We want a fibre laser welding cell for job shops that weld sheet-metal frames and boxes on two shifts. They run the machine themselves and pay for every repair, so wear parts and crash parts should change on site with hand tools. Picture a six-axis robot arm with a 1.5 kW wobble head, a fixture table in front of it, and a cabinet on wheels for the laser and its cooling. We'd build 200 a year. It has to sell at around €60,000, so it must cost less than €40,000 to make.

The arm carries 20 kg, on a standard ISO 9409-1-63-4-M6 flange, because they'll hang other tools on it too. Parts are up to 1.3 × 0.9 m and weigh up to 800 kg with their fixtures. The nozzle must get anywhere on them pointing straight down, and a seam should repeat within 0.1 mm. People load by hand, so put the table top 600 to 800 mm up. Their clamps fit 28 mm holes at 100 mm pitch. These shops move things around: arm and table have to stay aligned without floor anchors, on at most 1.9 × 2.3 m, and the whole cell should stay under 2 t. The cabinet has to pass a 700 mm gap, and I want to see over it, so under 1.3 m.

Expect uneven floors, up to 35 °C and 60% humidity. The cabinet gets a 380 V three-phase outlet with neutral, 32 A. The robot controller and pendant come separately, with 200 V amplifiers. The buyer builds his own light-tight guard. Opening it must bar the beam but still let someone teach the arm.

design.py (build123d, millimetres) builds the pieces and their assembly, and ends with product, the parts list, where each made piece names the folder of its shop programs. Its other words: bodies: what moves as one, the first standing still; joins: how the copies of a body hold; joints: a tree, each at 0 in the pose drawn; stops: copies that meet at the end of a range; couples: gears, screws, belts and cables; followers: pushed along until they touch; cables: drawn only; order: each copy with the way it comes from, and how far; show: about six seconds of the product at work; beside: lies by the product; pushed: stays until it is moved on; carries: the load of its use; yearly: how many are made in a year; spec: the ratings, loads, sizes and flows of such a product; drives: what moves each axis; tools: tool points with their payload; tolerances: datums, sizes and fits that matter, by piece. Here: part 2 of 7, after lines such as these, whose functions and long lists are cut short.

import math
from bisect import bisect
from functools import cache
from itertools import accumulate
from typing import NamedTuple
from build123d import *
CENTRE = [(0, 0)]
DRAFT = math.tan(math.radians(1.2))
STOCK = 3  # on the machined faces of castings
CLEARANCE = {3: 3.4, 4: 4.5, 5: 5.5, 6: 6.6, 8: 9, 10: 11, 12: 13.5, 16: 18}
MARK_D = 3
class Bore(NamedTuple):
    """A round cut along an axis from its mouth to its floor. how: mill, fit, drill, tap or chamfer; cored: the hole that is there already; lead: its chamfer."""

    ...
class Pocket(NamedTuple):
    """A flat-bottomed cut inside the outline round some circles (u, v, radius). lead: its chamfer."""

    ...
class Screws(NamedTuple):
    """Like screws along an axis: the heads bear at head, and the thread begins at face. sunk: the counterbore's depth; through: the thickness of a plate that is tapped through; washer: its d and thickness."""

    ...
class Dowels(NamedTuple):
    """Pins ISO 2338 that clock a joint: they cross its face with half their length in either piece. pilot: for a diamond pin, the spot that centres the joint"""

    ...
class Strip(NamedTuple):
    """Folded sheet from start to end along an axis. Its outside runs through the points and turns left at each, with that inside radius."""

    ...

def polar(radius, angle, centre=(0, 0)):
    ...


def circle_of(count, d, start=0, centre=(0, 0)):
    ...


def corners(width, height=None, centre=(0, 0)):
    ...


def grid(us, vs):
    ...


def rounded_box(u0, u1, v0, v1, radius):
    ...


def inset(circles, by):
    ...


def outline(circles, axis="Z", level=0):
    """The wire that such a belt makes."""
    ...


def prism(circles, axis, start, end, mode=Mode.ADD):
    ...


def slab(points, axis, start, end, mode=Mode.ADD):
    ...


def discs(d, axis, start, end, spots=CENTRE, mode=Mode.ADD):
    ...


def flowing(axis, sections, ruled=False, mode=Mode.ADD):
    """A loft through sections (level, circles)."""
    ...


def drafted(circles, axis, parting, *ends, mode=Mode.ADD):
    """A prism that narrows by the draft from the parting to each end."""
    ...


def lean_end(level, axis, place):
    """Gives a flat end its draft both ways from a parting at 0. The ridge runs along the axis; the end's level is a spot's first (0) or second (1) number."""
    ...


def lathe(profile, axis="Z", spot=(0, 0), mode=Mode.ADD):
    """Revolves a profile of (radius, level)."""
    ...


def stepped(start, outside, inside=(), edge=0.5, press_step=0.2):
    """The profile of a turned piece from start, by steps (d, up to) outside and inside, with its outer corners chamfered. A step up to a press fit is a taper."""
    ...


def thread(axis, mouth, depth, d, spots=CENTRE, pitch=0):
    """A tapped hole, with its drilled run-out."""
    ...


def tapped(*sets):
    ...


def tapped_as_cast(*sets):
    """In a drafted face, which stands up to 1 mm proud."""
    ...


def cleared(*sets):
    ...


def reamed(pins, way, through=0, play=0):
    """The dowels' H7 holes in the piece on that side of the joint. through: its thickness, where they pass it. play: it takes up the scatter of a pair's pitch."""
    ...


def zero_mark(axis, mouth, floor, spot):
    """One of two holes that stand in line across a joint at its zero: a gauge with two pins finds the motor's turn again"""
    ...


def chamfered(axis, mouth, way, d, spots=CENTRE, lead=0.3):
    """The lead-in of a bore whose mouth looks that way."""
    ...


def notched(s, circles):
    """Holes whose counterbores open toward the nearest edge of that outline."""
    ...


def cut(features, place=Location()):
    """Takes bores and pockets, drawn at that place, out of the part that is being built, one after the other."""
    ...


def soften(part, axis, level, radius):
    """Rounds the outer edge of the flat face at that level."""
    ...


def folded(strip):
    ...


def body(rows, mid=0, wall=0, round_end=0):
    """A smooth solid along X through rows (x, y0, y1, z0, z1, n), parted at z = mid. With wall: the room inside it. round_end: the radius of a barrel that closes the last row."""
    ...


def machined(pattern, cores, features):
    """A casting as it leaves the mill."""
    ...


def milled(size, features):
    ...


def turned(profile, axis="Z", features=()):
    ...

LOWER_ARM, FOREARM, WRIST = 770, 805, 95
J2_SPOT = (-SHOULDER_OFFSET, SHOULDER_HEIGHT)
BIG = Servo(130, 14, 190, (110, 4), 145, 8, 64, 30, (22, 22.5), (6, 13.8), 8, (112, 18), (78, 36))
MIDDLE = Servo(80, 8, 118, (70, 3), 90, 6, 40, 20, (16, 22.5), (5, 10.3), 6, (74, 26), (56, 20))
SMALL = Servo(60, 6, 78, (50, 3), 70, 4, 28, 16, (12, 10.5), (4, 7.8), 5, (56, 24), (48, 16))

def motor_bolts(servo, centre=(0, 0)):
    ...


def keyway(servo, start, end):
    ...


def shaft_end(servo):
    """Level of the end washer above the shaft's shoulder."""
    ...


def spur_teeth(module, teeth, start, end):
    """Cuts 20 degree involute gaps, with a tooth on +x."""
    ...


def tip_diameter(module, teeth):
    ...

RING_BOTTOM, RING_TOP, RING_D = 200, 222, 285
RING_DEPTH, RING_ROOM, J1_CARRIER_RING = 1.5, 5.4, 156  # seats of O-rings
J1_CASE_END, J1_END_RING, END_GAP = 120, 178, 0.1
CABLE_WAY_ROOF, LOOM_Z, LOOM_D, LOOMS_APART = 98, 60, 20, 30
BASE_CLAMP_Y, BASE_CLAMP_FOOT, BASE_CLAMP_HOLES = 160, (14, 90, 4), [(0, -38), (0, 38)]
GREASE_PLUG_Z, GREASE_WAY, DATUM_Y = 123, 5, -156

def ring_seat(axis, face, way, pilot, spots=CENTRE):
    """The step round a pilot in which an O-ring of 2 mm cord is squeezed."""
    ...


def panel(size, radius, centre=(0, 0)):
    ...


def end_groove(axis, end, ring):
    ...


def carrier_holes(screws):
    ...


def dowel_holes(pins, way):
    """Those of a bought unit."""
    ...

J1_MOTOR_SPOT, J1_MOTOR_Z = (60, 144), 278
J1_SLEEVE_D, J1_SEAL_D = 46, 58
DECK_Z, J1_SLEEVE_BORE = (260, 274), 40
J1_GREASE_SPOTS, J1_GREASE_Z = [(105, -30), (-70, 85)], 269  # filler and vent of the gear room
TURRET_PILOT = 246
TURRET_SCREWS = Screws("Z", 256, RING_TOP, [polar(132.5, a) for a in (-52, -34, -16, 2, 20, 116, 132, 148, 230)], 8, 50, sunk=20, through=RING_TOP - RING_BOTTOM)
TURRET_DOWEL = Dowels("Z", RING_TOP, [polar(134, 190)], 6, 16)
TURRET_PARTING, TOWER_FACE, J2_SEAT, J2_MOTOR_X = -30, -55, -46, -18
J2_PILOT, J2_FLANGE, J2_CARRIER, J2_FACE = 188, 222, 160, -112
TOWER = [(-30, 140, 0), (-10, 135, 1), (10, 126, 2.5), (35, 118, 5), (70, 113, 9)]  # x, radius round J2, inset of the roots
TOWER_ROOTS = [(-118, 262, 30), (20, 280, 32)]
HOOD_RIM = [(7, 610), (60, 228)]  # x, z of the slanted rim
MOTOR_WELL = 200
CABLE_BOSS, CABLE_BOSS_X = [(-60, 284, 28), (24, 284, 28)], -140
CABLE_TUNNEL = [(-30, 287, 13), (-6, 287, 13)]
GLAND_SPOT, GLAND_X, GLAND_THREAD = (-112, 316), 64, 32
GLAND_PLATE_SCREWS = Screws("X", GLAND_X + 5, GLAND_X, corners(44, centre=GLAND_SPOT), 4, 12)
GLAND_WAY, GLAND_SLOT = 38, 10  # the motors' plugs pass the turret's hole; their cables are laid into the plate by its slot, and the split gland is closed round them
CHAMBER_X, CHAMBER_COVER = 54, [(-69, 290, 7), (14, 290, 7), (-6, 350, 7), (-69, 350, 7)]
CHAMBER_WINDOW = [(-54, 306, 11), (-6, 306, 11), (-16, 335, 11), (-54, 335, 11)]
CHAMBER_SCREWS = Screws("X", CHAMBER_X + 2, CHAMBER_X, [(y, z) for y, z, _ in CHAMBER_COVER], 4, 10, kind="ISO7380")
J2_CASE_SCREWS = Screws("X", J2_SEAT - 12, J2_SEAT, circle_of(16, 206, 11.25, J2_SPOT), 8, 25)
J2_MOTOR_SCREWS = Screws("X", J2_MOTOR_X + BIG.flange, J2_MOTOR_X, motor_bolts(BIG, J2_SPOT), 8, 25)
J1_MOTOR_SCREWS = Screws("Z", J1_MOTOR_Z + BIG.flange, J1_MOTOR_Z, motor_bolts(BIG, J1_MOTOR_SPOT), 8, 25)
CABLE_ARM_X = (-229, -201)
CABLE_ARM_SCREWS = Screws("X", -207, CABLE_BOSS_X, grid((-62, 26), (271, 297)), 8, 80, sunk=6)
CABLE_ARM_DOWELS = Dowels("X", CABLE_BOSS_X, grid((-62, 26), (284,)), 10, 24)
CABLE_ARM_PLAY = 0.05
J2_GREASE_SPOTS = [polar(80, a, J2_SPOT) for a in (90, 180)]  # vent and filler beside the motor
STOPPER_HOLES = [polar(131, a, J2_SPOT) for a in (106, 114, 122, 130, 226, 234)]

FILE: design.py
TURRET_CUTS = [
    Pocket("Z", RING_TOP - STOCK - 6, RING_TOP, rounded_box(-160, 160, -165, 225, 40)),
    Bore("Z", RING_TOP, DECK_Z[0], TURRET_PILOT, how="fit"),
    ring_seat("Z", RING_TOP, -1, TURRET_PILOT),
    Bore("Z", DECK_Z[0], DECK_Z[1] + 4, J1_SLEEVE_D, how="fit", lead=0.8),
    Pocket("Z", J1_MOTOR_Z + STOCK + 3, J1_MOTOR_Z, rounded_box(-16, 140, 68, 224, 12)),
    Bore("Z", J1_MOTOR_Z, J1_MOTOR_Z - 5, BIG.pilot[0], [J1_MOTOR_SPOT], "fit"),
    ring_seat("Z", J1_MOTOR_Z, 1, BIG.pilot[0], [J1_MOTOR_SPOT]),
    chamfered("Z", J1_MOTOR_Z - RING_DEPTH, 1, BIG.pilot[0], [J1_MOTOR_SPOT]),
    Bore("Z", J1_GREASE_Z + 4, J1_GREASE_Z, 14, J1_GREASE_SPOTS),
    *thread("Z", J1_GREASE_Z, DECK_Z[0] - J1_GREASE_Z - 2, 10, J1_GREASE_SPOTS, 1),
    Bore("Z", J1_MOTOR_Z - 5, 230, 86, [J1_MOTOR_SPOT]),
    *tapped(J1_MOTOR_SCREWS),
    *cleared(TURRET_SCREWS),
    Bore("X", TOWER_FACE - 1, J2_SEAT, J2_FLANGE + 4, [J2_SPOT], cored=100),
    Bore("X", J2_SEAT, J2_SEAT + 7, J2_PILOT, [J2_SPOT], "fit", 100),
    ring_seat("X", J2_SEAT, -1, J2_PILOT, [J2_SPOT]),
    *tapped(J2_CASE_SCREWS),
    *thread("X", TOWER_FACE, 16, 8, STOPPER_HOLES),
    Pocket("X", CABLE_BOSS_X - STOCK - 1, CABLE_BOSS_X, rounded_box(-100, 64, 246, 324, 12)),
    *tapped(CABLE_ARM_SCREWS),
    *reamed(CABLE_ARM_DOWELS, 1),
    Bore("X", J2_MOTOR_X + STOCK + 1, J2_MOTOR_X, MOTOR_WELL - 12, [J2_SPOT], cored=100),
    Bore("X", J2_SEAT + 7, J2_MOTOR_X + STOCK + 1, BIG.pilot[0], [J2_SPOT], "fit", 100),
    ring_seat("X", J2_MOTOR_X, 1, BIG.pilot[0], [J2_SPOT]),
    chamfered("X", J2_MOTOR_X - RING_DEPTH, 1, BIG.pilot[0], [J2_SPOT]),
    *thread("X", J2_MOTOR_X, J2_SEAT + 4 - J2_MOTOR_X, 10, J2_GREASE_SPOTS, 1),
    *tapped(J2_MOTOR_SCREWS),
    Pocket("X", GLAND_X + STOCK + 1, GLAND_X, rounded_box(-155, -69, 276, 359, 12)),
    *tapped(GLAND_PLATE_SCREWS),
    Pocket("X", CHAMBER_X + STOCK + 1, CHAMBER_X, inset(CHAMBER_COVER, -4)),
    *reamed(TURRET_DOWEL, 1),
    zero_mark("X", TOWER_FACE, TOWER_FACE + 3, polar(131, 180, J2_SPOT)),
]
TURRET_DRILLED = tapped(CHAMBER_SCREWS)


def tower_outline(radius, by):
    return [(*J2_SPOT, radius), *inset(TOWER_ROOTS, by)]


@cache
def turret_pattern():
    bottom = RING_TOP - STOCK
    with BuildPart() as pattern:
        flowing("X", [(x, tower_outline(radius, by)) for x, radius, by in TOWER])
        slab([*HOOD_RIM, (90, HOOD_RIM[1][1]), (90, HOOD_RIM[0][1])], "Y", -320, 80, Mode.SUBTRACT)
        rim = pattern.faces().filter_by(GeomType.PLANE).sort_by(Axis.X)[-1]
        fillet(rim.edges(), 6)
        flowing("X", [(TOWER_FACE, tower_outline(138, 2)), (TURRET_PARTING, tower_outline(140, 0))], True)
        crest = [(-172, 590, 16), (-128, 590, 16)]
        flowing("X", [(TOWER_FACE + 1, inset(crest, -2)), (TURRET_PARTING, inset(crest, -3)), (4, [(-153, 578, 8), (-147, 578, 8)])], True)
        drafted(rounded_box(-142, -82, 284, 348, 9), "X", TURRET_PARTING, GLAND_X + STOCK)
        drafted(CABLE_BOSS, "X", TURRET_PARTING, CABLE_BOSS_X - STOCK, 0)
        drafted(inset(CHAMBER_COVER, -2), "X", 20, CHAMBER_X + STOCK)
        with BuildPart(mode=Mode.PRIVATE) as drum:  # widest at the parting
            rim = [(0, 0, RING_D / 2), (TURRET_PARTING, 59.4 - RING_D / 2, 60)]
            flowing("Z", [(level, inset(rim, by)) for level, by in ((bottom - 6, 0), (263, 0), (267, 1.5), (270, 6.5), (280, 7))], True)
            lathe([(0, bottom - 4), (152, bottom + 0.2), (152, 268.4), (0, 275)], mode=Mode.INTERSECT)
        add(drum.part)
        with BuildPart(mode=Mode.PRIVATE) as lobe:
            drafted(rounded_box(40, 202, bottom - 2, 272, 6), "X", TURRET_PARTING, -40, 120)
            prism(rounded_box(-84, 116, 0, 204, 52), "Z", bottom - 10, 290, Mode.INTERSECT)
        add(lobe.part)
        drafted(rounded_box(76, 214, 257, J1_MOTOR_Z + STOCK + 2, 5), "X", TURRET_PARTING, -36, 127)
        well = MOTOR_WELL / 2
        lathe([(0, J2_MOTOR_X + STOCK), (well - 4, J2_MOTOR_X + STOCK), (well, J2_MOTOR_X + STOCK + 4), (well + 5, 75), (0, 75)], "X", J2_SPOT, Mode.SUBTRACT)
    return pattern.part


@cache
def turret_cores():
    with BuildPart() as chamber:  # for the cables
        prism([(-128, 300, 24), (12, 294, 20), (-20, 322, 14), (-118, 320, 16)], "X", -42, 34)
        prism([(-76, 318, 14), (-8, 314, 14), (-42, 385, 22)], "X", -41, 24)
        drafted(inset(CABLE_TUNNEL, -1), "X", TURRET_PARTING, CABLE_BOSS_X - 30)
        lathe([(0, 20), (GLAND_WAY / 2 + 1, 20), (GLAND_WAY / 2 - 0.5, GLAND_X + 30), (0, GLAND_X + 30)], "X", GLAND_SPOT)
        drafted(CHAMBER_WINDOW, "X", 20, CHAMBER_X + 30)
    with BuildPart() as gear_room:
        lathe([(0, RING_TOP - 40), (TURRET_PILOT / 2 - STOCK, RING_TOP - 36), (TURRET_PILOT / 2 - STOCK, DECK_Z[0] - STOCK), (0, DECK_Z[0] - STOCK)])
    with BuildPart() as motor_bore:
        lathe([(0, TOWER_FACE - 25), (50, TOWER_FACE - 25), (52, TURRET_PARTING), (50.5, 10), (0, 10)], "X", J2_SPOT)
    return [chamber.part, gear_room.part, motor_bore.part]


def make_turret():
    return machined(turret_pattern(), turret_cores(), TURRET_CUTS + TURRET_DRILLED)


def make_chamber_cover():
    with BuildPart() as piece:
        prism(CHAMBER_COVER, "X", CHAMBER_X, CHAMBER_SCREWS.head)
        cut(cleared(CHAMBER_SCREWS))
    return piece.part


GLAND_PLATE_DRILLED = cleared(GLAND_PLATE_SCREWS)
GLAND_PLATE_SLOT = Pocket("X", GLAND_PLATE_SCREWS.head, GLAND_X - 0.5, [(GLAND_SPOT[0] + y, GLAND_SPOT[1], GLAND_SLOT / 2) for y in (12, 30)])


def gland_plate_blank():
    y, z = GLAND_SPOT
    with BuildPart() as blank:
        prism(rounded_box(y - 28, y + 28, z - 28, z + 28, 5), "X", GLAND_X, GLAND_PLATE_SCREWS.head)
    return blank.part


def make_gland_plate():
    with BuildPart() as piece:
        add(gland_plate_blank())
        discs(GLAND_THREAD, "X", GLAND_X, GLAND_PLATE_SCREWS.head, [GLAND_SPOT], Mode.SUBTRACT)
        cut([GLAND_PLATE_SLOT, *GLAND_PLATE_DRILLED])
    return piece.part


def make_gland(size, bore, depth):
    with BuildPart() as piece:
        lathe(stepped(-depth, [(size, 0), (size + 2, 14), (size + 6, 26), (size, 30)], [(bore, 30)], 1))
        with BuildSketch():
            RegularPolygon((size + 7) / 2, 6, major_radius=False)
            Circle(size / 2, mode=Mode.SUBTRACT)
        extrude(amount=7)
    return piece.part


# Cycloidal reducer of size 125N, drawn in the turret's frame; its carrier in the lower arm's
J2_CARRIER_SCREWS = Screws("Z", -132.5, J2_FACE, circle_of(10, 122), 12, 40, sunk=4, washer=(24, 2.5))  # on hardened washers
J2_DOWEL = Dowels("Z", J2_FACE, [polar(61, 18)], 8, 20, pilot=(0, 0))


def make_j2_case():
    with BuildPart() as piece:
        lathe(stepped(J2_SEAT + 6, [(J2_PILOT - 0.04, J2_SEAT), (J2_FLANGE, J2_CASE_SCREWS.head), (J2_PILOT, -102)], [(J2_CARRIER, -58), (J2_CARRIER + 12, -84), (J2_CARRIER, -102)]), "X", J2_SPOT)
        cut(cleared(J2_CASE_SCREWS))
    return piece.part


def make_j2_carrier():
    return turned(stepped(-42, [(J2_CARRIER - 0.06, -58.05), (J2_CARRIER + 11, -83.95), (J2_CARRIER - 0.06, J2_FACE)], [(40, -60), (48, -80), (0, J2_FACE)]), features=carrier_holes(J2_CARRIER_SCREWS) + dowel_holes(J2_DOWEL, 1))


def make_j2_input():
    """The sun gear, drawn from the motor shaft's shoulder."""
    with BuildPart() as piece:
        lathe(stepped(0, [(39.94, 32.05), (46, 51.95)], [(BIG.shaft[0], shaft_end(BIG)), (0, 51.95)], 1))
        keyway(BIG, 0, shaft_end(BIG))
    return piece.part


CABLE_ARM = [(*J2_SPOT, 74), (-62, 280, 34), (28, 280, 34)]
CABLE_ARM_SLANT = 54  # degrees from level to its length
CABLE_COVER_SCREWS = Screws("X", CABLE_ARM_X[0] - 5, CABLE_ARM_X[0], [*(polar(66, a, J2_SPOT) for a in (70, 140, 205)), (-150, 354), (-80, 262), (44, 260), (46, 299), (-24, 400)], 5, 16, sunk=12)
SPIGOT_D, BUFFER_Y = 60, -83
J2_BUFFER_SPOT, BUFFER_T, BUFFER_BUSH = (-170, 284), 16, 2.5  # the screw's head lies over 10 under the pad's face
REAR_BUFFER_Y, REAR_BUFFER_Z = -5, 334
J2_BUFFER_SCREWS = [Screws("Y", BUFFER_Y - BUFFER_BUSH, BUFFER_Y, [J2_BUFFER_SPOT], 5, 12, kind="ISO7380"),
                    Screws("Z", REAR_BUFFER_Z + BUFFER_BUSH, REAR_BUFFER_Z, [(J2_BUFFER_SPOT[0], REAR_BUFFER_Y)], 5, 12, kind="ISO7380")]
# The harness is clamped in the cable arm and behind the hatch, so that each joint's twist spreads over a long free run
HARNESS_D, HARNESS_CLAMP_LIFT, HATCH_CLAMP_LIFT, HARNESS_WAY = 19, 17, 30, (0, -0.6, 0.8)
HARNESS_CLAMP_SCREW = Screws("X", CABLE_ARM_X[1], CABLE_ARM_X[1] - 7, [(-45, 324)], 4, 12, kind="ISO7380")
CABLE_ARM_CUTS = [
    Pocket("X", CABLE_ARM_X[0] - STOCK - 1, CABLE_ARM_X[0], inset(CABLE_ARM, -8)),
    *tapped(CABLE_COVER_SCREWS),
    *cleared(CABLE_ARM_SCREWS),
    Pocket("X", CABLE_BOSS_X + STOCK + 1, CABLE_BOSS_X, inset(CABLE_BOSS, -8)),
    *reamed(CABLE_ARM_DOWELS, -1, play=CABLE_ARM_PLAY),
]
SCRIBE_PLATE, SCRIBE_SPOT, SCRIBE_Y = (16, 40), (-216, J2_SPOT[1]), J2_SPOT[0] - 77  # on the rim, level with the axis: it takes the gauge by which J2 is zeroed
SCRIBE_SCREWS = Screws("Y", SCRIBE_Y - 2, SCRIBE_Y, [(SCRIBE_SPOT[0], SCRIBE_SPOT[1] + z) for z in (-6, 6)], 4, 10)
CABLE_ARM_DRILLED = tapped_as_cast(*J2_BUFFER_SCREWS, SCRIBE_SCREWS) + cleared(HARNESS_CLAMP_SCREW)


@cache
def cable_arm_pattern():
    outer, inner = CABLE_ARM_X
    with BuildPart() as pattern:
        drafted(CABLE_ARM, "X", outer - STOCK, inner)
        soften(pattern, "X", inner, 5)
        drafted(rounded_box(BUFFER_Y - 0.8, 52, 257, 311, 10), "X", inner - 6, CABLE_BOSS_X + STOCK)
        drafted(rounded_box(REAR_BUFFER_Y - 19, REAR_BUFFER_Y + 19, 300, REAR_BUFFER_Z + 0.7, 4), "X", inner - 6, J2_BUFFER_SPOT[0] + 16)
        drafted(rounded_box(SCRIBE_Y - 0.2, SCRIBE_Y + 10, SCRIBE_SPOT[1] - 22, SCRIBE_SPOT[1] + 22, 2), "X", outer - STOCK, inner - 6)
        lathe([(0, inner - 2), (SPIGOT_D / 2, inner - 2), (SPIGOT_D / 2 - 0.4, inner + 13), (0, inner + 13)], "X", J2_SPOT)
    return pattern.part


@cache
def cable_arm_core():
    outer, inner = CABLE_ARM_X
    with BuildPart() as core:
        drafted(inset(CABLE_ARM, 14), "X", outer - STOCK, HARNESS_CLAMP_SCREW.face)
        soften(core, "X", HARNESS_CLAMP_SCREW.face, 4)
        drafted(inset(CABLE_TUNNEL, -2), "X", outer, CABLE_BOSS_X + 25)
        lathe([(0, outer), (24, outer), (22.5, inner + 35), (0, inner + 35)], "X", J2_SPOT)
    return core.part


def make_cable_arm():
    return machined(cable_arm_pattern(), [cable_arm_core()], CABLE_ARM_CUTS + CABLE_ARM_DRILLED)


def make_scribe_plate():
    with BuildPart() as piece:
        prism(panel(SCRIBE_PLATE, 2, SCRIBE_SPOT), "Y", SCRIBE_SCREWS.head, SCRIBE_Y)
        discs(MARK_D, "Y", SCRIBE_SCREWS.head, SCRIBE_Y, [(SCRIBE_SPOT[0], SCRIBE_SPOT[1] + z) for z in (-15, 15)], Mode.SUBTRACT)
        cut(cleared(SCRIBE_SCREWS))
    return piece.part


def crown(circles, axis, face, rim, rows, mode=Mode.ADD):
    """A cast cover's body: a drafted rim with stock under it, then rows (height, inset)."""
    way = math.copysign(1, rim)
    drafted(inset(circles, -(abs(rim) + 2) * DRAFT), axis, face - way * 2, face + rim, mode=mode)
    flowing(axis, [(face + rim, circles), *((face + way * height, inset(circles, by)) for height, by in rows)], mode=mode)


CABLE_COVER_CUTS = [Pocket("X", CABLE_ARM_X[0] + STOCK, CABLE_ARM_X[0], inset(CABLE_ARM, -8)), *cleared(CABLE_COVER_SCREWS)]


@cache
def cable_cover_pattern():
    with BuildPart() as pattern:
        crown(inset(CABLE_ARM, 0.3), "X", CABLE_ARM_X[0], -5, [(9, 2), (12, 7), (14, 16)])
    return pattern.part


@cache
def cable_cover_core():
    face = CABLE_ARM_X[0]
    with BuildPart() as core:
        flowing("X", [(face + 2, inset(CABLE_ARM, 16)), (face - 9, inset(CABLE_ARM, 20))], True)
    return core.part


def make_cable_cover():
    return machined(cable_cover_pattern(), [cable_cover_core()], CABLE_COVER_CUTS)


def make_buffer():
    with BuildPart() as piece:
        prism(rounded_box(-13, 13, -13, 13, 2), "Z", 0, BUFFER_T)
        discs(5.5, "Z", 0, BUFFER_BUSH, mode=Mode.SUBTRACT)
        discs(10, "Z", BUFFER_BUSH, BUFFER_T, mode=Mode.SUBTRACT)
    return piece.part


def make_harness_clamp(lift):
    """x along the harness, z up from its foot."""
    with BuildPart() as piece:
        prism([(-5, 2, 2), (5, 2, 2), (0, lift, HARNESS_D / 2 + 2)], "X", -7, 7)
        discs(HARNESS_D, "X", -7, 7, [(0, lift)], Mode.SUBTRACT)
        discs(4, "Z", 0, HARNESS_CLAMP_SCREW.depth, mode=Mode.SUBTRACT)
    return piece.part


def make_twin_clamp(d, apart, lift):
    """For two cables or plugs side by side along x, with z up from its foot."""
    spots = [(way * apart / 2, lift) for way in (1, -1)]
    with BuildPart() as piece:
        prism([(-5, 2, 2), (5, 2, 2), *((*spot, d / 2 + 2) for spot in spots)], "X", -6, 6)
        discs(d, "X", -6, 6, spots, Mode.SUBTRACT)
        discs(4, "Z", 0, HARNESS_CLAMP_SCREW.depth, mode=Mode.SUBTRACT)
    return piece.part


def make_base_clamp():
    """For two looms side by side along x, with z up from its foot."""
    spots = [(way * LOOMS_APART / 2, CABLE_WAY_ROOF - LOOM_Z) for way in (1, -1)]
    half, r = BASE_CLAMP_FOOT[0] / 2, LOOM_D / 2 + 2
    with BuildPart() as piece:
        prism(panel(BASE_CLAMP_FOOT, 3), "Z", 0, BASE_CLAMP_FOOT[2])
        prism([(-20, 2, 2), (20, 2, 2), *((*spot, r) for spot in spots)], "X", -half, half)
        discs(LOOM_D, "X", -half, half, spots, Mode.SUBTRACT)
        discs(CLEARANCE[4], "Z", 0, BASE_CLAMP_FOOT[2], BASE_CLAMP_HOLES, Mode.SUBTRACT)
    return piece.part


WRIST_LEAD_D, HARNESS_PLUG_D = 7, 14
HARNESS_CONTACTS = 14  # from the middle of a mated pair to where its leads end


def make_harness_plug():
    """A mated pair, along x."""
    return turned(stepped(-22, [(11, -14), (HARNESS_PLUG_D, 14), (11, 22)], [(WRIST_LEAD_D, -HARNESS_CONTACTS), (0, HARNESS_CONTACTS), (WRIST_LEAD_D, 22)], 0.5), "X")


# ---------------------------------------------------------------- lower arm and J3

ARM_PARTING, ARM_WALL, HUB_FACE, HUB_BACK, HUB_R = -160, 10, -57, -190, 125
ELBOW_HUB_FACE, ELBOW_HUB_R = -97, 103
ARM_ROWS = [(0, -116, 116, -186, -92, 5), (70, -108, 118, -189, -92, 5), (150, -76, 114, -196, -100, 5), (240, -44, 101, -209, -113, 4.5), (340, -34, 94, -221, -121, 4.5),
            (450, -52, 89, -235, -126, 4.5), (560, -82, 85, -249, -127, 4.5), (660, -102, 93, -251, -122, 4.5), (LOWER_ARM + 107, -107, 107, -240, -112, 4.5)]
J3_SPOT = (LOWER_ARM, 0)
J3_PILOT, J3_FLANGE, J3_CARRIER, J3_FACE, J3_INPUT, J3_SEAT = 156, 186, 128, -152, 62, -95
J3_CARRIER_SCREWS = Screws("Z", -170, J3_FACE, circle_of(8, 96, 0, J3_SPOT), 10, 35, sunk=4, washer=(20, 2))  # on hardened washers
J3_DOWEL = Dowels("Z", J3_FACE, [polar(48, 22.5, J3_SPOT)], 8, 20, pilot=J3_SPOT)
SHOULDER_PLATE_SCREWS = Screws("Z", HUB_BACK - 4, HUB_BACK, circle_of(6, 166, 30), 4, 12, kind="ISO7380")
CAP_PLACE, HATCH_PLACE = Pos(*J3_SPOT, -232) * Rot(Y=-8), Pos(172, 22, -196) * Rot(Y=7.5)  # the two covers follow the arm's outer face
ARM_CAP_SCREWS = Screws("Z", -4, 0, circle_of(4, 140, 45), 4, 12, kind="ISO7380")
HATCH = [(-34, -30, 12), (38, -20, 12), (38, 24, 12), (-34, 30, 12)]
HATCH_SCREWS = Screws("Z", -3, 0, [(u, v) for u, v, _ in HATCH], 4, 10, kind="ISO7380")
HATCH_CLAMP_SCREW = HATCH_SCREWS._replace(spots=CENTRE, length=8)
J3_RANGE, OVERTRAVEL, J3_BUFFER_SPOT, J3_BUFFER_Y = (-150, 163), 1, (125, -104), 12
J3_LUG = [(*polar(way * (J3_BUFFER_Y + BUFFER_T + 4), end + way * OVERTRAVEL + 90, polar(r, end + way * OVERTRAVEL, J3_SPOT)), 4)
          for end, way, radii in ((J3_RANGE[1], 1, (92, 136)), (J3_RANGE[0], -1, (136, 92))) for r in radii]  # the elbow's buffers meet it past either end of the range
CLAMP_PADS = [(262, 28, -216), (545, 2, -252)]  # for a user's hose clamps
ARM_CUTS = [
    Bore("Z", HUB_FACE + STOCK + 1, HUB_FACE, 2 * HUB_R + 10, cored=180),
    Bore("Z", HUB_FACE, -69, J2_FLANGE + 5, cored=180),
    Bore("Z", -69, J2_FACE + 5, J2_PILOT + 6, cored=140),
    Bore("Z", J2_FACE + 5, J2_FACE, J2_CARRIER, how="fit", cored=60, lead=1),
    Bore("Z", ELBOW_HUB_FACE + STOCK + 1, ELBOW_HUB_FACE, 2 * ELBOW_HUB_R + 6, [J3_SPOT], cored=145),
    Bore("Z", ELBOW_HUB_FACE, -118, J3_FLANGE + 4, [J3_SPOT], cored=145),
    Bore("Z", -118, J3_FACE + 5, J3_PILOT + 4, [J3_SPOT], cored=110),
    Bore("Z", J3_FACE + 5, J3_FACE, J3_CARRIER, [J3_SPOT], "fit", 44, 1),
    Bore("Z", HUB_BACK - STOCK - 2, HUB_BACK, 184, cored=130),
    Bore("Z", HUB_BACK, HUB_BACK + 18, 150, how="fit", cored=140, lead=1),
    *cleared(J2_CARRIER_SCREWS, J3_CARRIER_SCREWS),
    *tapped(SHOULDER_PLATE_SCREWS),
    *(bore for x, y, top in CLAMP_PADS for bore in thread("Z", top, 6, 6, [(x, y - 20), (x, y + 20)])),
    *reamed(J2_DOWEL, -1),
    *reamed(J3_DOWEL, -1),
    zero_mark("Y", HUB_R - 1, HUB_R - 5, (0, HUB_FACE - 7)),
    zero_mark("Y", -ELBOW_HUB_R - 1, -ELBOW_HUB_R + 2.5, (LOWER_ARM, ELBOW_HUB_FACE - 6)),
]
ARM_FIXTURE = [(J2_FACE, [polar(44, a) for a in (54, 126, 234, 306)]), (J3_FACE, circle_of(4, 84, 67.5, J3_SPOT))]  # screws in cast dimples under both seats hold it on the mill
ARM_DIMPLE = (18, 6)
ARM_FIXTURE_HOLES = [Bore("Z", face - ARM_DIMPLE[1], face - 21, CLEARANCE[6], spots, "drill") for face, spots in ARM_FIXTURE]
ARM_DRILLED = [(CAP_PLACE, tapped(ARM_CAP_SCREWS)), (HATCH_PLACE, tapped(HATCH_SCREWS))]
SHOULDER_PLATE = stepped(HUB_BACK - 4, [(180, HUB_BACK), (149.9, HUB_BACK + 3)], [(SPIGOT_D + 3, HUB_BACK + 3)], 0.8)
ARM_CAP = [(0, -9), (30, -8.4), (52, -6.6), (64, -4), (75.5, -4), (77, -2.5), (77, 0), (50, 0), (50, -2), (0, -2)]


@cache
def arm_pattern():
    with BuildPart() as pattern:
        with BuildSketch(Plane.XZ) as hub:
            Polygon((0, HUB_BACK - STOCK), (HUB_R - 1, HUB_BACK - STOCK), (HUB_R, ARM_PARTING), (HUB_R - 2, HUB_FACE + STOCK), (0, HUB_FACE + STOCK), align=None)
            fillet(hub.vertices().group_by(Axis.Y)[0].sort_by(Axis.X)[-1], 22)
        revolve(axis=Axis.Z)
        add(body(ARM_ROWS, ARM_PARTING, round_end=107))
        lathe([(0, ARM_PARTING), (ELBOW_HUB_R + 1, ARM_PARTING), (ELBOW_HUB_R - 0.3, ELBOW_HUB_FACE + STOCK), (0, ELBOW_HUB_FACE + STOCK)], spot=J3_SPOT)
        drafted([(118, 0, 24), (146, 0, 16)], "Z", -112, -64)  # lug for the stoppers that a user screws to the turret
        drafted(J3_LUG, "Z", -130, ELBOW_HUB_FACE - 5)
        for x, y, top in CLAMP_PADS:
            drafted([(x, y - 20, 11), (x, y + 20, 11)], "Z", top + 14, top)
        for place, seat in ((CAP_PLACE, [(0, 0, 78)]), (HATCH_PLACE, inset(HATCH, -2.5))):
            add(Solid.make_loft([outline(seat), outline(inset(seat, -20), "Z", -20)], True).moved(place), mode=Mode.SUBTRACT)
    return pattern.part


@cache
def arm_core():
    with BuildPart() as core:
        add(body(ARM_ROWS, ARM_PARTING, ARM_WALL, 107))
        lathe([(0, HUB_BACK + 14), (96, HUB_BACK + 14), (HUB_R - 13, HUB_BACK + 28), (HUB_R - 13, -120), (0, -120)])
        discs(2 * HUB_R - 12, "Z", J2_CARRIER_SCREWS.seat - 2, 0, mode=Mode.SUBTRACT)
        discs(2 * ELBOW_HUB_R - 18, "Z", J3_CARRIER_SCREWS.seat - 2, 0, [J3_SPOT], Mode.SUBTRACT)
        for place, boss in ((CAP_PLACE, [(0, 0, 79)]), (HATCH_PLACE, inset(HATCH, 2))):
            add(Solid.extrude(Face(outline(boss, "Z", 15)), (0, 0, -40)).moved(place), mode=Mode.SUBTRACT)
        lathe([(0, HUB_BACK - 30), (71, HUB_BACK - 30), (72, ARM_PARTING), (32, ARM_PARTING), (32, J2_FACE + STOCK), (J2_CARRIER / 2 - 3, J2_FACE + STOCK), (J2_CARRIER / 2 - 3, J2_FACE + 8),
               (J2_PILOT / 2, J2_FACE + 8), (J2_PILOT / 2 - 1.8, HUB_FACE + 30), (0, HUB_FACE + 30)])
        lathe([(0, -275), (58, -275), (60.5, -190), (24, -190), (24, J3_FACE + STOCK), (J3_CARRIER / 2 - 3, J3_FACE + STOCK), (J3_CARRIER / 2 - 3, J3_FACE + 8),
               (J3_PILOT / 2 - 1, J3_FACE + 8), (J3_PILOT / 2 - 2.8, ELBOW_HUB_FACE + 30), (0, ELBOW_HUB_FACE + 30)], spot=J3_SPOT)
        drafted([(155, 5, 10), (194, 12, 10), (194, 35, 10), (155, 39, 10)], "Z", ARM_PARTING, -230)
        for face, spots in ARM_FIXTURE:
            discs(ARM_DIMPLE[0], "Z", face - ARM_DIMPLE[1], face + 2 * STOCK, spots)
    return core.part


def make_lower_arm():
    with BuildPart() as piece:
        add(machined(arm_pattern(), [arm_core()], ARM_CUTS + ARM_FIXTURE_HOLES))
        for place, holes in ARM_DRILLED:
            cut(holes, place)
    return piece.part


def make_shoulder_plate():
    return turned(SHOULDER_PLATE, features=cleared(SHOULDER_PLATE_SCREWS))


def make_arm_cap():
    return turned(ARM_CAP, features=cleared(ARM_CAP_SCREWS))


def make_hatch():
    with BuildPart() as piece:
        prism(inset(HATCH, -1.5), "Z", HATCH_SCREWS.head, HATCH_SCREWS.face)
        cut(cleared(HATCH_SCREWS, HATCH_CLAMP_SCREW))
    return piece.part


# Hollow cycloidal reducer of size 40C
J3_CASE_SCREWS = Screws("Z", J3_SEAT - 12, J3_SEAT, circle_of(8, 171, 22.5), 8, 30)
J3_MODULE, J3_GEAR_TEETH, J3_PINION_TEETH, J3_GEAR_Z = 1.5, 99, 21, (-78, -64)
J3_MOTOR_SPOT, ELBOW_FLOOR, BULKHEAD = (0, J3_MODULE * (J3_GEAR_TEETH + J3_PINION_TEETH) / 2), -46, -60
J3_GEAR_SCREWS = Screws("Z", -70, -76, circle_of(6, 51), 4, 16)
SLEEVE_D, SLEEVE_SEAT, SLEEVE_BORE, SLEEVE_LENGTH, J3_SEAL_D = 27, 28, 23, 119, 37
J3_GEAR = stepped(J3_GEAR_Z[0], [(tip_diameter(J3_MODULE, J3_GEAR_TEETH), J3_GEAR_Z[1])], [(J3_INPUT, J3_GEAR_SCREWS.face), (J3_SEAL_D, J3_GEAR_SCREWS.head), (124, J3_GEAR_Z[1])])
J3_GEAR_SEATS = [(J3_INPUT, J3_GEAR_Z[0], J3_GEAR_SCREWS.face), (J3_SEAL_D, J3_GEAR_SCREWS.face, J3_GEAR_SCREWS.head)]
J3_PINION_FACE = (7, shaft_end(MIDDLE))
J3_PINION = stepped(0, [(27, J3_PINION_FACE[0]), (tip_diameter(J3_MODULE, J3_PINION_TEETH), J3_PINION_FACE[1])], [(MIDDLE.shaft[0], J3_PINION_FACE[1])])
SLEEVE_SEATS = [(SLEEVE_D, -SLEEVE_LENGTH, -12), (SLEEVE_SEAT + 0.04, -10, 0)]  # the lip seal's track, and the press fit
SLEEVE = stepped(-SLEEVE_LENGTH, [*((d, end) for d, _, end in SLEEVE_SEATS), (33, 3)], [(SLEEVE_BORE, 3)], 0.8, press_step=1.2)


def make_j3_case():
    return turned(stepped(J3_SEAT + 6, [(J3_PILOT - 0.04, J3_SEAT), (J3_FLANGE, J3_CASE_SCREWS.head), (J3_PILOT - 2, -143)], [(J3_CARRIER, -106), (J3_CARRIER + 10, -126), (J3_CARRIER, -143)]), features=cleared(J3_CASE_SCREWS))


def make_j3_carrier():
    with BuildPart() as piece:
        lathe(stepped(-91, [(J3_CARRIER - 0.06, -106.05), (J3_CARRIER + 9, -125.95), (J3_CARRIER - 0.06, J3_FACE)], [(J3_INPUT, -106), (J3_INPUT + 4, -126), (44, J3_FACE)]), spot=J3_SPOT)
        cut(carrier_holes(J3_CARRIER_SCREWS) + dowel_holes(J3_DOWEL, 1))
    return piece.part


def make_j3_input():
    return turned(stepped(J3_GEAR_SCREWS.face, [(J3_INPUT - 0.04, -106.05), (J3_INPUT + 3, -125.95), (43.94, -148)], [(31, -148)]), features=carrier_holes(J3_GEAR_SCREWS))


def make_j3_gear():
    with BuildPart() as piece:
        lathe(J3_GEAR)
        spur_teeth(J3_MODULE, J3_GEAR_TEETH, *J3_GEAR_Z)
        cut(cleared(J3_GEAR_SCREWS))
    return piece.part


def make_j3_pinion():
    with BuildPart() as piece:
        lathe(J3_PINION)
        spur_teeth(J3_MODULE, J3_PINION_TEETH, 0, J3_PINION_FACE[1])
        keyway(MIDDLE, 0, J3_PINION_FACE[1])
    return piece.part


def make_sleeve():
    return turned(SLEEVE)


# ---------------------------------------------------------------- elbow and J4

ELBOW = [(0, 0, 111), (*J3_MOTOR_SPOT, 68)]
ELBOW_RIM, NOSE_X, POST_PAD = 110, 170, -116
ELBOW_ROOT = [(-40, 110, 67), (-70, 109, 57), (J3_SEAT - STOCK, 107, 40)]  # z, radius of drum and lobe
NOSE_ROWS = [(10, -104, 146, -84, 100, 2.6), (70, -107, 134, -90, 99, 2.7), (120, -98, 107, -88, 91, 2.3), (155, -84, 86, -83, 83, 2), (NOSE_X + STOCK + 2, -81, 81, -81, 81, 2)]
J4_PILOT, J4_FLANGE, J4_SEAT, J4_OUTPUT, J4_FACE, J4_SHAFT = 118, 142, 150, 106, 173, 36
J4_MOTOR_X, J4_MOTOR_SPOT = 54, (0, 69.4)  # belt 270-5M
J4_CASE_END, J4_END_RING, J4_PILOT_RING, J4_PILOT_RING_X = 122, 100, 114, 144

J4_FILLER, J4_FILLER_Y = (134, 0), 106  # under the nose; the plug on its side is the vent
RAIL_X, RAIL_Z, RAIL_HEIGHT = (-44, 50), (34, 52), 4.5  # two rails on top, for a user's valves or wire feeder
J3_MOTOR_SCREWS = Screws("Z", ELBOW_FLOOR + MIDDLE.flange, ELBOW_FLOOR, motor_bolts(MIDDLE, J3_MOTOR_SPOT), 6, 16)
J3_LAND = 80  # faced level with the motor's bosses: it is the outer wall of the O-ring's seat
J3_LAND_FACE = Bore("Z", ELBOW_FLOOR + STOCK + 1, ELBOW_FLOOR, J3_LAND + 1, [J3_MOTOR_SPOT])
J4_CASE_SCREWS = Screws("X", J4_SEAT + 10, J4_SEAT, circle_of(12, 130, 15), 5, 20)
J4_BRACKET_SCREWS = Screws("Z", ELBOW_FLOOR + 10, ELBOW_FLOOR, [(36, -37), (36, 37)], 6, 20)
J4_BRACKET_BOSS = (14, 4.5)  # d and height, under the bulkhead: it keeps each screw's hole shut to the gear room
J4_MOTOR_SCREWS = Screws("X", J4_MOTOR_X - SMALL.flange, J4_MOTOR_X, motor_bolts(SMALL, J4_MOTOR_SPOT), 4, 12, through=8)
ELBOW_COVER_SCREWS = Screws("Z", ELBOW_RIM + 8, ELBOW_RIM, [*(polar(100, a) for a in (24, 156, 225, 315)), polar(60, 90, J3_MOTOR_SPOT)], 5, 20, sunk=34)
POST_SPOT, ELBOW_PLUG, ELBOW_PLUG_Z = (82, 0), (128, 4), 97
POST_SCREWS = Screws("Y", POST_PAD - 8, POST_PAD, corners(32, 80, POST_SPOT), 6, 16, kind="ISO7380")
J3_BUFFER_SCREWS = [Screws("Y", way * (J3_BUFFER_Y + BUFFER_BUSH), way * J3_BUFFER_Y, [J3_BUFFER_SPOT], 5, 10, kind="ISO7380") for way in (1, -1)]
ELBOW_CUTS = [
    Pocket("Z", J3_SEAT - STOCK - 1, J3_SEAT, [(0, 0, 110), (*J3_MOTOR_SPOT, 72)]),
    Bore("Z", J3_SEAT, J3_SEAT + 7, J3_PILOT, how="fit", cored=140),
    Bore("Z", J3_SEAT + 7, J3_GEAR_Z[0] - 2, J3_PILOT - 1, cored=144),
    ring_seat("Z", J3_SEAT, -1, J3_PILOT),
    *tapped(J3_CASE_SCREWS),
    Pocket("Z", ELBOW_RIM + STOCK + 1, ELBOW_RIM, inset(ELBOW, -6)),
    *tapped(ELBOW_COVER_SCREWS),
    Pocket("Z", ELBOW_FLOOR + STOCK + 1, ELBOW_FLOOR, rounded_box(-20, 66, -48, 47, 10.5)),
    Bore("Z", ELBOW_FLOOR + STOCK + 1, ELBOW_FLOOR, 22, J3_MOTOR_SCREWS.spots),
    J3_LAND_FACE,
    Bore("Z", ELBOW_FLOOR, BULKHEAD - 1, SLEEVE_SEAT, how="fit", lead=0.5),
    Bore("Z", ELBOW_FLOOR, ELBOW_FLOOR - 4, MIDDLE.pilot[0], [J3_MOTOR_SPOT], "fit"),
    ring_seat("Z", ELBOW_FLOOR, 1, MIDDLE.pilot[0], [J3_MOTOR_SPOT]),
    chamfered("Z", ELBOW_FLOOR - RING_DEPTH, 1, MIDDLE.pilot[0], [J3_MOTOR_SPOT]),
    Bore("Z", ELBOW_FLOOR - 4, -87, 43, [J3_MOTOR_SPOT]),
    *tapped(J3_MOTOR_SCREWS, J4_BRACKET_SCREWS),
    Bore("X", NOSE_X + 2 * STOCK, NOSE_X, 176, cored=J4_PILOT - 10),
    Bore("X", NOSE_X, J4_SEAT, J4_FLANGE + 2, cored=J4_PILOT - 10, lead=1),
    Bore("X", J4_SEAT, J4_CASE_END - END_GAP, J4_PILOT, how="fit", cored=J4_END_RING - 14, lead=1),
    *tapped(J4_CASE_SCREWS),
    Pocket("Y", POST_PAD - STOCK - 2, POST_PAD, rounded_box(RAIL_X[0] - 16, 124, -66, 66, 12)),
    Pocket("Y", POST_PAD, POST_PAD + RAIL_HEIGHT, rounded_box(RAIL_X[0] - 16, RAIL_X[1], -RAIL_Z[0], RAIL_Z[0], 12)),
    *tapped(POST_SCREWS),
    *thread("Y", POST_PAD, 10, 6, corners(RAIL_X[1] - RAIL_X[0] - 24, sum(RAIL_Z), (sum(RAIL_X) / 2, 0))),
    zero_mark("Y", -108.5, -104.5, (0, J3_SEAT + 6)),
    zero_mark("Y", -84, -79, (NOSE_X - 6, 0)),
]
J3_GREASE_SPOTS = [(-50, 38), (0, -62)]  # filler and vent of the gear room
J3_GREASE_HOLES = thread("Z", ELBOW_FLOOR + STOCK, BULKHEAD - ELBOW_FLOOR - STOCK - 2, 6, J3_GREASE_SPOTS)
ELBOW_DRILLED = tapped_as_cast(*J3_BUFFER_SCREWS) + [bore for axis, face, spot in (("Z", ELBOW_PLUG_Z, ELBOW_PLUG), ("Y", J4_FILLER_Y + 0.5, J4_FILLER))
                                                     for bore in (*thread(axis, face, -12, 10, [spot], 1), Bore(axis, face, J4_PILOT / 2 - 2, GREASE_WAY, [spot], "drill"))]


@cache
def elbow_pattern():
    with BuildPart() as pattern:
        root = [(level, [(0, 0, drum), (*J3_MOTOR_SPOT, lobe)]) for level, drum, lobe in ELBOW_ROOT]
        flowing("Z", root)
        flowing("Z", [root[0], (0, ELBOW), (ELBOW_RIM + STOCK, inset(ELBOW, (ELBOW_RIM + STOCK) * DRAFT))], True)
        drafted([(*ELBOW_PLUG, 15)], "Z", 70, ELBOW_PLUG_Z)
        add(body(NOSE_ROWS))
        lean_end(NOSE_X + STOCK + 1.5, "Y", 0)
        drafted(rounded_box(RAIL_X[0], 108, POST_PAD - STOCK - 1, -60, 10), "Z", 0, -RAIL_Z[1], RAIL_Z[1])
        drafted(rounded_box(J4_FILLER[0] - 14, J4_FILLER[0] + 12, 80, J4_FILLER_Y + 0.3, 5), "Z", 0, -12, 12)
        drafted(rounded_box(112, 142, -J3_BUFFER_Y - 0.7, J3_BUFFER_Y + 0.7, 4), "Z", -70, -117)
        drafted(rounded_box(98, 120, 2 - J3_BUFFER_Y, J3_BUFFER_Y - 2, 4), "Z", -69, J3_SEAT - STOCK + 0.5)
    return pattern.part


@cache
def elbow_cores():
    with BuildPart() as room:
        drafted(inset(ELBOW, 9), "Z", 0, ELBOW_FLOOR + STOCK, ELBOW_RIM + 30)
        soften(room, "Z", ELBOW_FLOOR + STOCK, 3)
        with BuildPart(mode=Mode.PRIVATE) as sump:  # under the J3 motor, which stands on four bosses and a land
            drafted([(*spot, 10) for spot in corners(64, centre=J3_MOTOR_SPOT)], "Z", ELBOW_FLOOR + 2 * STOCK, ELBOW_FLOOR - 1)
            discs(17, "Z", ELBOW_FLOOR - 2, ELBOW_FLOOR + 2 * STOCK, J3_MOTOR_SCREWS.spots, Mode.SUBTRACT)
            discs(J3_LAND, "Z", ELBOW_FLOOR - 2, ELBOW_FLOOR + 2 * STOCK, [J3_MOTOR_SPOT], Mode.SUBTRACT)
        add(sump.part)
        for spot in ELBOW_COVER_SCREWS.spots:
            lathe([(0, ELBOW_RIM - 36), (4, ELBOW_RIM - 36), (8, ELBOW_RIM - 25), (9, ELBOW_RIM + 31), (0, ELBOW_RIM + 31)], spot=spot, mode=Mode.SUBTRACT)
        flowing("X", [(40, [(-30, 22, 52), (55, 22, 52)]), (60, [(-30, 22, 52), (55, 22, 52)]), (100, [(-24, 14, 50), (40, 14, 50)]), (J4_CASE_END - 8, [(-15, 7, 49), (23, 7, 49)])], True)
        lip, shoulder = J4_END_RING / 2 - 5, J4_CASE_END + STOCK
        lathe([(0, 85), (lip, 85), (lip, shoulder), (J4_PILOT / 2 - 3, shoulder), (J4_PILOT / 2 - 3, NOSE_X + 35), (0, NOSE_X + 35)], "X")
    with BuildPart() as gear_room:
        lathe([(0, BULKHEAD), (76, BULKHEAD), (78.5, BULKHEAD - 2.5), (78.5, J3_GEAR_Z[0] - 3), (74, J3_SEAT + 9), (73.5, J3_SEAT - 28), (0, J3_SEAT - 28)])
        d, height = J4_BRACKET_BOSS
        for spot in J4_BRACKET_SCREWS.spots:
            lathe([(0, BULKHEAD), (d / 2 + height, BULKHEAD), (d / 2, BULKHEAD - height), (0, BULKHEAD - height)], spot=spot, mode=Mode.SUBTRACT)
    return [room.part, gear_room.part]


def make_elbow():
    return machined(elbow_pattern(), elbow_cores(), ELBOW_CUTS + J3_GREASE_HOLES + ELBOW_DRILLED)


ELBOW_COVER = inset(ELBOW, ELBOW_RIM * DRAFT + 0.2)
ELBOW_COVER_CUTS = [Pocket("Z", ELBOW_RIM - STOCK, ELBOW_RIM, inset(ELBOW, -6)), *notched(ELBOW_COVER_SCREWS, ELBOW)]


@cache
def elbow_cover_pattern():
    with BuildPart() as pattern:
        crown(ELBOW_COVER, "Z", ELBOW_RIM, 8, [(20, 4), (33, 15), (44, 34), (51, 58)])
    return pattern.part


@cache
def elbow_cover_core():
    with BuildPart() as core:
        flowing("Z", [(ELBOW_RIM + height, inset(ELBOW_COVER, by)) for height, by in ((-2, 17), (14, 18), (27, 22), (38, 37), (44, 58))])
    return core.part


def make_elbow_cover():
    return machined(elbow_cover_pattern(), [elbow_cover_core()], ELBOW_COVER_CUTS)


J4_SHIM = 1.5  # a thicker or thinner one sets the belt's tension
J4_BRACKET = ((26, J4_MOTOR_X + 8), (-44, 44), (ELBOW_FLOOR + J4_SHIM, 101))
J4_CLAMP = (WRIST_LEAD_D, 8, -J4_BRACKET_SCREWS.head)  # it holds the leads of J5 and J6 on the axis, before they enter J4
J4_CLAMP_SCREW = Screws("Z", J4_BRACKET[2][0] + 3, J4_BRACKET_SCREWS.head, [(44, 0)], 4, 10, sunk=3, kind="ISO7380")
J4_BRACKET_CUTS = [
    Pocket("X", J4_BRACKET[0][0], J4_MOTOR_X, rounded_box(-60, 60, J4_BRACKET_SCREWS.head, 116, 11)),
    Bore("X", J4_MOTOR_X, J4_BRACKET[0][1] + 1, SMALL.pilot[0], [J4_MOTOR_SPOT], "fit", lead=0.5),
    Bore("X", J4_MOTOR_X, J4_BRACKET[0][1] + 1, 44, lead=1),
    *tapped(J4_MOTOR_SCREWS),
    *cleared(J4_BRACKET_SCREWS._replace(head=J4_BRACKET_SCREWS.face, face=J4_BRACKET_SCREWS.head), J4_CLAMP_SCREW),
]


def make_j4_bracket():
    return milled(J4_BRACKET, J4_BRACKET_CUTS)


def make_j4_shim():
    with BuildPart() as piece:
        prism(rounded_box(*J4_BRACKET[0], *J4_BRACKET[1], 3), "Z", ELBOW_FLOOR, ELBOW_FLOOR + J4_SHIM)
        discs(CLEARANCE[6], "Z", ELBOW_FLOOR, ELBOW_FLOOR + J4_SHIM, J4_BRACKET_SCREWS.spots, Mode.SUBTRACT)
    return piece.part


HUB_X, FOREARM_FLANGE_X, FOREARM_FLANGE_D, FOREARM_PILOT = 183, 197, 160, 100
J4_HUB_SCREWS = Screws("X", HUB_X, J4_FACE, circle_of(8, 72), 6, 20)
FOREARM_SCREWS = Screws("X", FOREARM_FLANGE_X, HUB_X, circle_of(16, 144, 11.25), 5, 25, through=12, kind="ISO10642")
J4_HUB = stepped(NOSE_X + 1, [(FOREARM_FLANGE_D, HUB_X), (FOREARM_PILOT - 0.05, HUB_X + 4)], [(J4_OUTPUT, J4_FACE), (SLEEVE_SEAT, HUB_X), (86, HUB_X + 4)], 0.6)
J4_DOWEL, FOREARM_DOWEL = Dowels("X", J4_FACE, [polar(36, 22.5)], 5, 12, pilot=(0, 0)), Dowels("X", HUB_X, [(62, 0)], 5, 12, pilot=(0, 0))
J4_HUB_CUTS = [*cleared(J4_HUB_SCREWS), *tapped(FOREARM_SCREWS), *reamed(J4_DOWEL, 1, HUB_X - J4_FACE), *reamed(FOREARM_DOWEL, -1),
               zero_mark("Y", -FOREARM_FLANGE_D / 2, -FOREARM_FLANGE_D / 2 + 3, (HUB_X - 6, 0))]
J4_KEY_SPOTS, J4_KEY_Z = [(82, 0), (88, 0)], (J4_SHAFT / 2 - 2.5, J4_SHAFT / 2 + 1.5)  # 6.1 N m press its flank with 40 MPa


def make_j4_case():
    ports = [Bore(axis, J4_PILOT / 2, J4_PILOT / 2 - 6, 4, [spot]) for axis, spot in (("Z", ELBOW_PLUG), ("Y", J4_FILLER))]
    start, end = (J4_PILOT_RING_X + way * RING_ROOM / 4 for way in (-1, 1))
    with BuildPart() as piece:
        lathe(stepped(J4_CASE_END, [(J4_PILOT - 0.04, J4_SEAT), (J4_FLANGE, J4_CASE_SCREWS.head), (J4_OUTPUT + 10, 168)], [(46, 132), (J4_OUTPUT, 150), (J4_OUTPUT + 4, 160), (J4_OUTPUT, 168)]), "X")
        end_groove("X", J4_CASE_END, J4_END_RING)
        lathe(stepped(start, [(J4_PILOT, end)], [(J4_PILOT - 2 * RING_DEPTH, end)], 0), "X", mode=Mode.SUBTRACT)
        cut([*cleared(J4_CASE_SCREWS), *ports])
    return piece.part


def make_j4_output():
    return turned(stepped(133, [(J4_OUTPUT - 0.06, 150.05), (J4_OUTPUT + 3, 159.95), (J4_OUTPUT - 0.04, J4_FACE)], [(80, 148), (J4_SHAFT + 4, J4_FACE)]), "X", carrier_holes(J4_HUB_SCREWS) + dowel_holes(J4_DOWEL, -1))


def make_j4_input():
    keyseat = Pocket("Z", J4_SHAFT / 2, J4_KEY_Z[0], [(*spot, 2) for spot in J4_KEY_SPOTS])
    return turned(stepped(67, [(J4_SHAFT, 92), (45.94, 132.05), (79, 147.95), (J4_SHAFT + 3.94, 168)], [(SLEEVE_D + 1, 168)]), "X", [keyseat])


def make_j4_key():
    with BuildPart() as piece:
        prism([(*spot, 2) for spot in J4_KEY_SPOTS], "Z", *J4_KEY_Z)
    return piece.part


def make_j4_hub():
    return turned(J4_HUB, "X", J4_HUB_CUTS)


# Conduit post: a foot, a tube and a saddle, welded
POST_D, SADDLE_Y, SADDLE_X, SADDLE_T, CONDUIT_D = 25, -326, (0, 164), 3, 38
SADDLE = Strip([(SADDLE_Y, -40), (SADDLE_Y, 24), (SADDLE_Y - 66, 24)], "X", *SADDLE_X, SADDLE_T, 3)
POST_WALL, POST_LENGTH = 3, POST_SCREWS.head - SADDLE_Y
CLIP_XS, CLIP_LIFT, CLIP_HOLES = (12, 152), 30, [(0, -14), (0, 14)]
CONDUIT_SPOT = (SADDLE_Y - SADDLE_T - CLIP_LIFT, -12)
CLIP_SCREWS = Screws("Y", SADDLE_Y, SADDLE_Y - SADDLE_T, grid(CLIP_XS, [CONDUIT_SPOT[1] + v for _, v in CLIP_HOLES]), 4, 12, kind="ISO7380")


def make_post_foot():
    with BuildPart() as piece:
        prism(rounded_box(POST_SPOT[0] - 26, POST_SPOT[0] + 26, -52, 52, 6), "Y", POST_SCREWS.head, POST_PAD)
        discs(8, "Y", POST_SCREWS.head, POST_PAD, [POST_SPOT], Mode.SUBTRACT)  # vent
        cut(cleared(POST_SCREWS))
    return piece.part


def make_conduit_post():
    return make_washer(POST_D - 2 * POST_WALL, POST_D, POST_LENGTH)


def make_saddle():
    with BuildPart() as piece:
        folded(SADDLE)
        discs(CLEARANCE[4], "Y", SADDLE_Y, SADDLE_Y - SADDLE_T, CLIP_SCREWS.spots, Mode.SUBTRACT)
    return piece.part


def make_conduit_clip(lift, depth):
    """x along the conduit, z up from its foot. Its ribbed jaws grip the conduit; they are drawn as a plain bore"""
    with BuildPart() as piece:
        prism([(-18, 2, 2), (18, 2, 2), (0, lift, 25)], "X", -10, 10)
        discs(CONDUIT_D, "X", -10, 10, [(0, lift)], Mode.SUBTRACT)
        discs(4, "Z", 0, depth, CLIP_HOLES, Mode.SUBTRACT)
    return piece.part


# ---------------------------------------------------------------- forearm and J5

TUBE_ROWS = [(FOREARM_FLANGE_X - 4, -64, 64, -64, 64, 2), (215, -61, 61, -61, 61, 2), (270, -55, 55, -55, 55, 2), (370, -52, 52, -51, 51, 2), (430, -53, 53, -52, 52, 2.3), (474, -56, 56, -54, 54, 2.8)]
FORK = [(476, -30, 34), (FOREARM, 0, 63.5), (476, 30, 34)]
FORK_GAP, FORK_SIDE, FORK_ROOT, MOTOR_SEAT = 46, 62, 690, 52
J5_MOTOR_X, J6_MOTOR_X = 530, 617.5  # belts 650-5M and 475-5M
J5_SPOT = (FOREARM, 0)
J5_PILOT, J5_FLANGE, J5_SEAT, J5_FACE, SMALL_OUTPUT = 76, 94, 55, 32, 56
FORK_BEARING, BEARING_GRIP = (60, 78, 10), 0.02  # 6812; the seats of outer rings are N7
J5_CASE_SCREWS = Screws("Z", FORK_SIDE, J5_SEAT, circle_of(8, 85, 22.5, J5_SPOT), 4, 14, through=J5_SEAT - FORK_GAP)
SIDE_COVER_SPOTS = [*grid((476, 543, 610, 677, 744), (-56.5, 56.5)), *(polar(56.5, a, J5_SPOT) for a in (-78, -26, 26, 78))]
SIDE_COVER_SCREWS = [Screws("Z", way * (FORK_SIDE + 5), way * FORK_SIDE, SIDE_COVER_SPOTS, 4, 12, sunk=18) for way in (1, -1)]
MOTOR_PLATE_T, MOTOR_PLATE_HOLES = 6, corners(44, 82)
PLATE_SCREWS = [Screws("Z", way * (MOTOR_SEAT + MOTOR_PLATE_T), way * MOTOR_SEAT, corners(44, 82, (x, 0)), 4, 12, through=10) for way, x in ((1, J5_MOTOR_X), (-1, J6_MOTOR_X))]
WRIST_MOTOR_SCREWS = Screws("Z", -SMALL.flange, 0, motor_bolts(SMALL), 4, 12, through=MOTOR_PLATE_T)
TOP_SEAT, TOP_WALL, TOP_COVER_X = -62, 7, 545
USER_PADS = corners(122, 86, (553, 0))  # tapped seats for a user's valves; they are sunk, as bosses wouldn't leave the mould
TOP_COVER, TOP_WINDOW = panel((92, 60), 5, (TOP_COVER_X, 0)), panel((68, 40), 5.5, (TOP_COVER_X, 0))
TOP_COVER_SCREWS = Screws("Y", TOP_SEAT - 3, TOP_SEAT, corners(80, 48, (TOP_COVER_X, 0)), 4, 10, through=TOP_WALL, kind="ISO7380")
# The cover carries the clamp of the leads of J5 and J6 and the clip of their plugs, and lifts out with them
LEADS_APART, LEADS_LIFT, FOREARM_CLAMP_X, HARNESS_PLUG_X = 18, 20, TOP_COVER_X - 25, TOP_COVER_X + 9
FOREARM_CLAMP_SCREWS = TOP_COVER_SCREWS._replace(spots=[(FOREARM_CLAMP_X, 0), (HARNESS_PLUG_X, 0)], length=8, through=0)
SCOOP = [(-90, -40), (-66, -34), (-44, 0)]  # y, and how far the gap's root is drawn back there
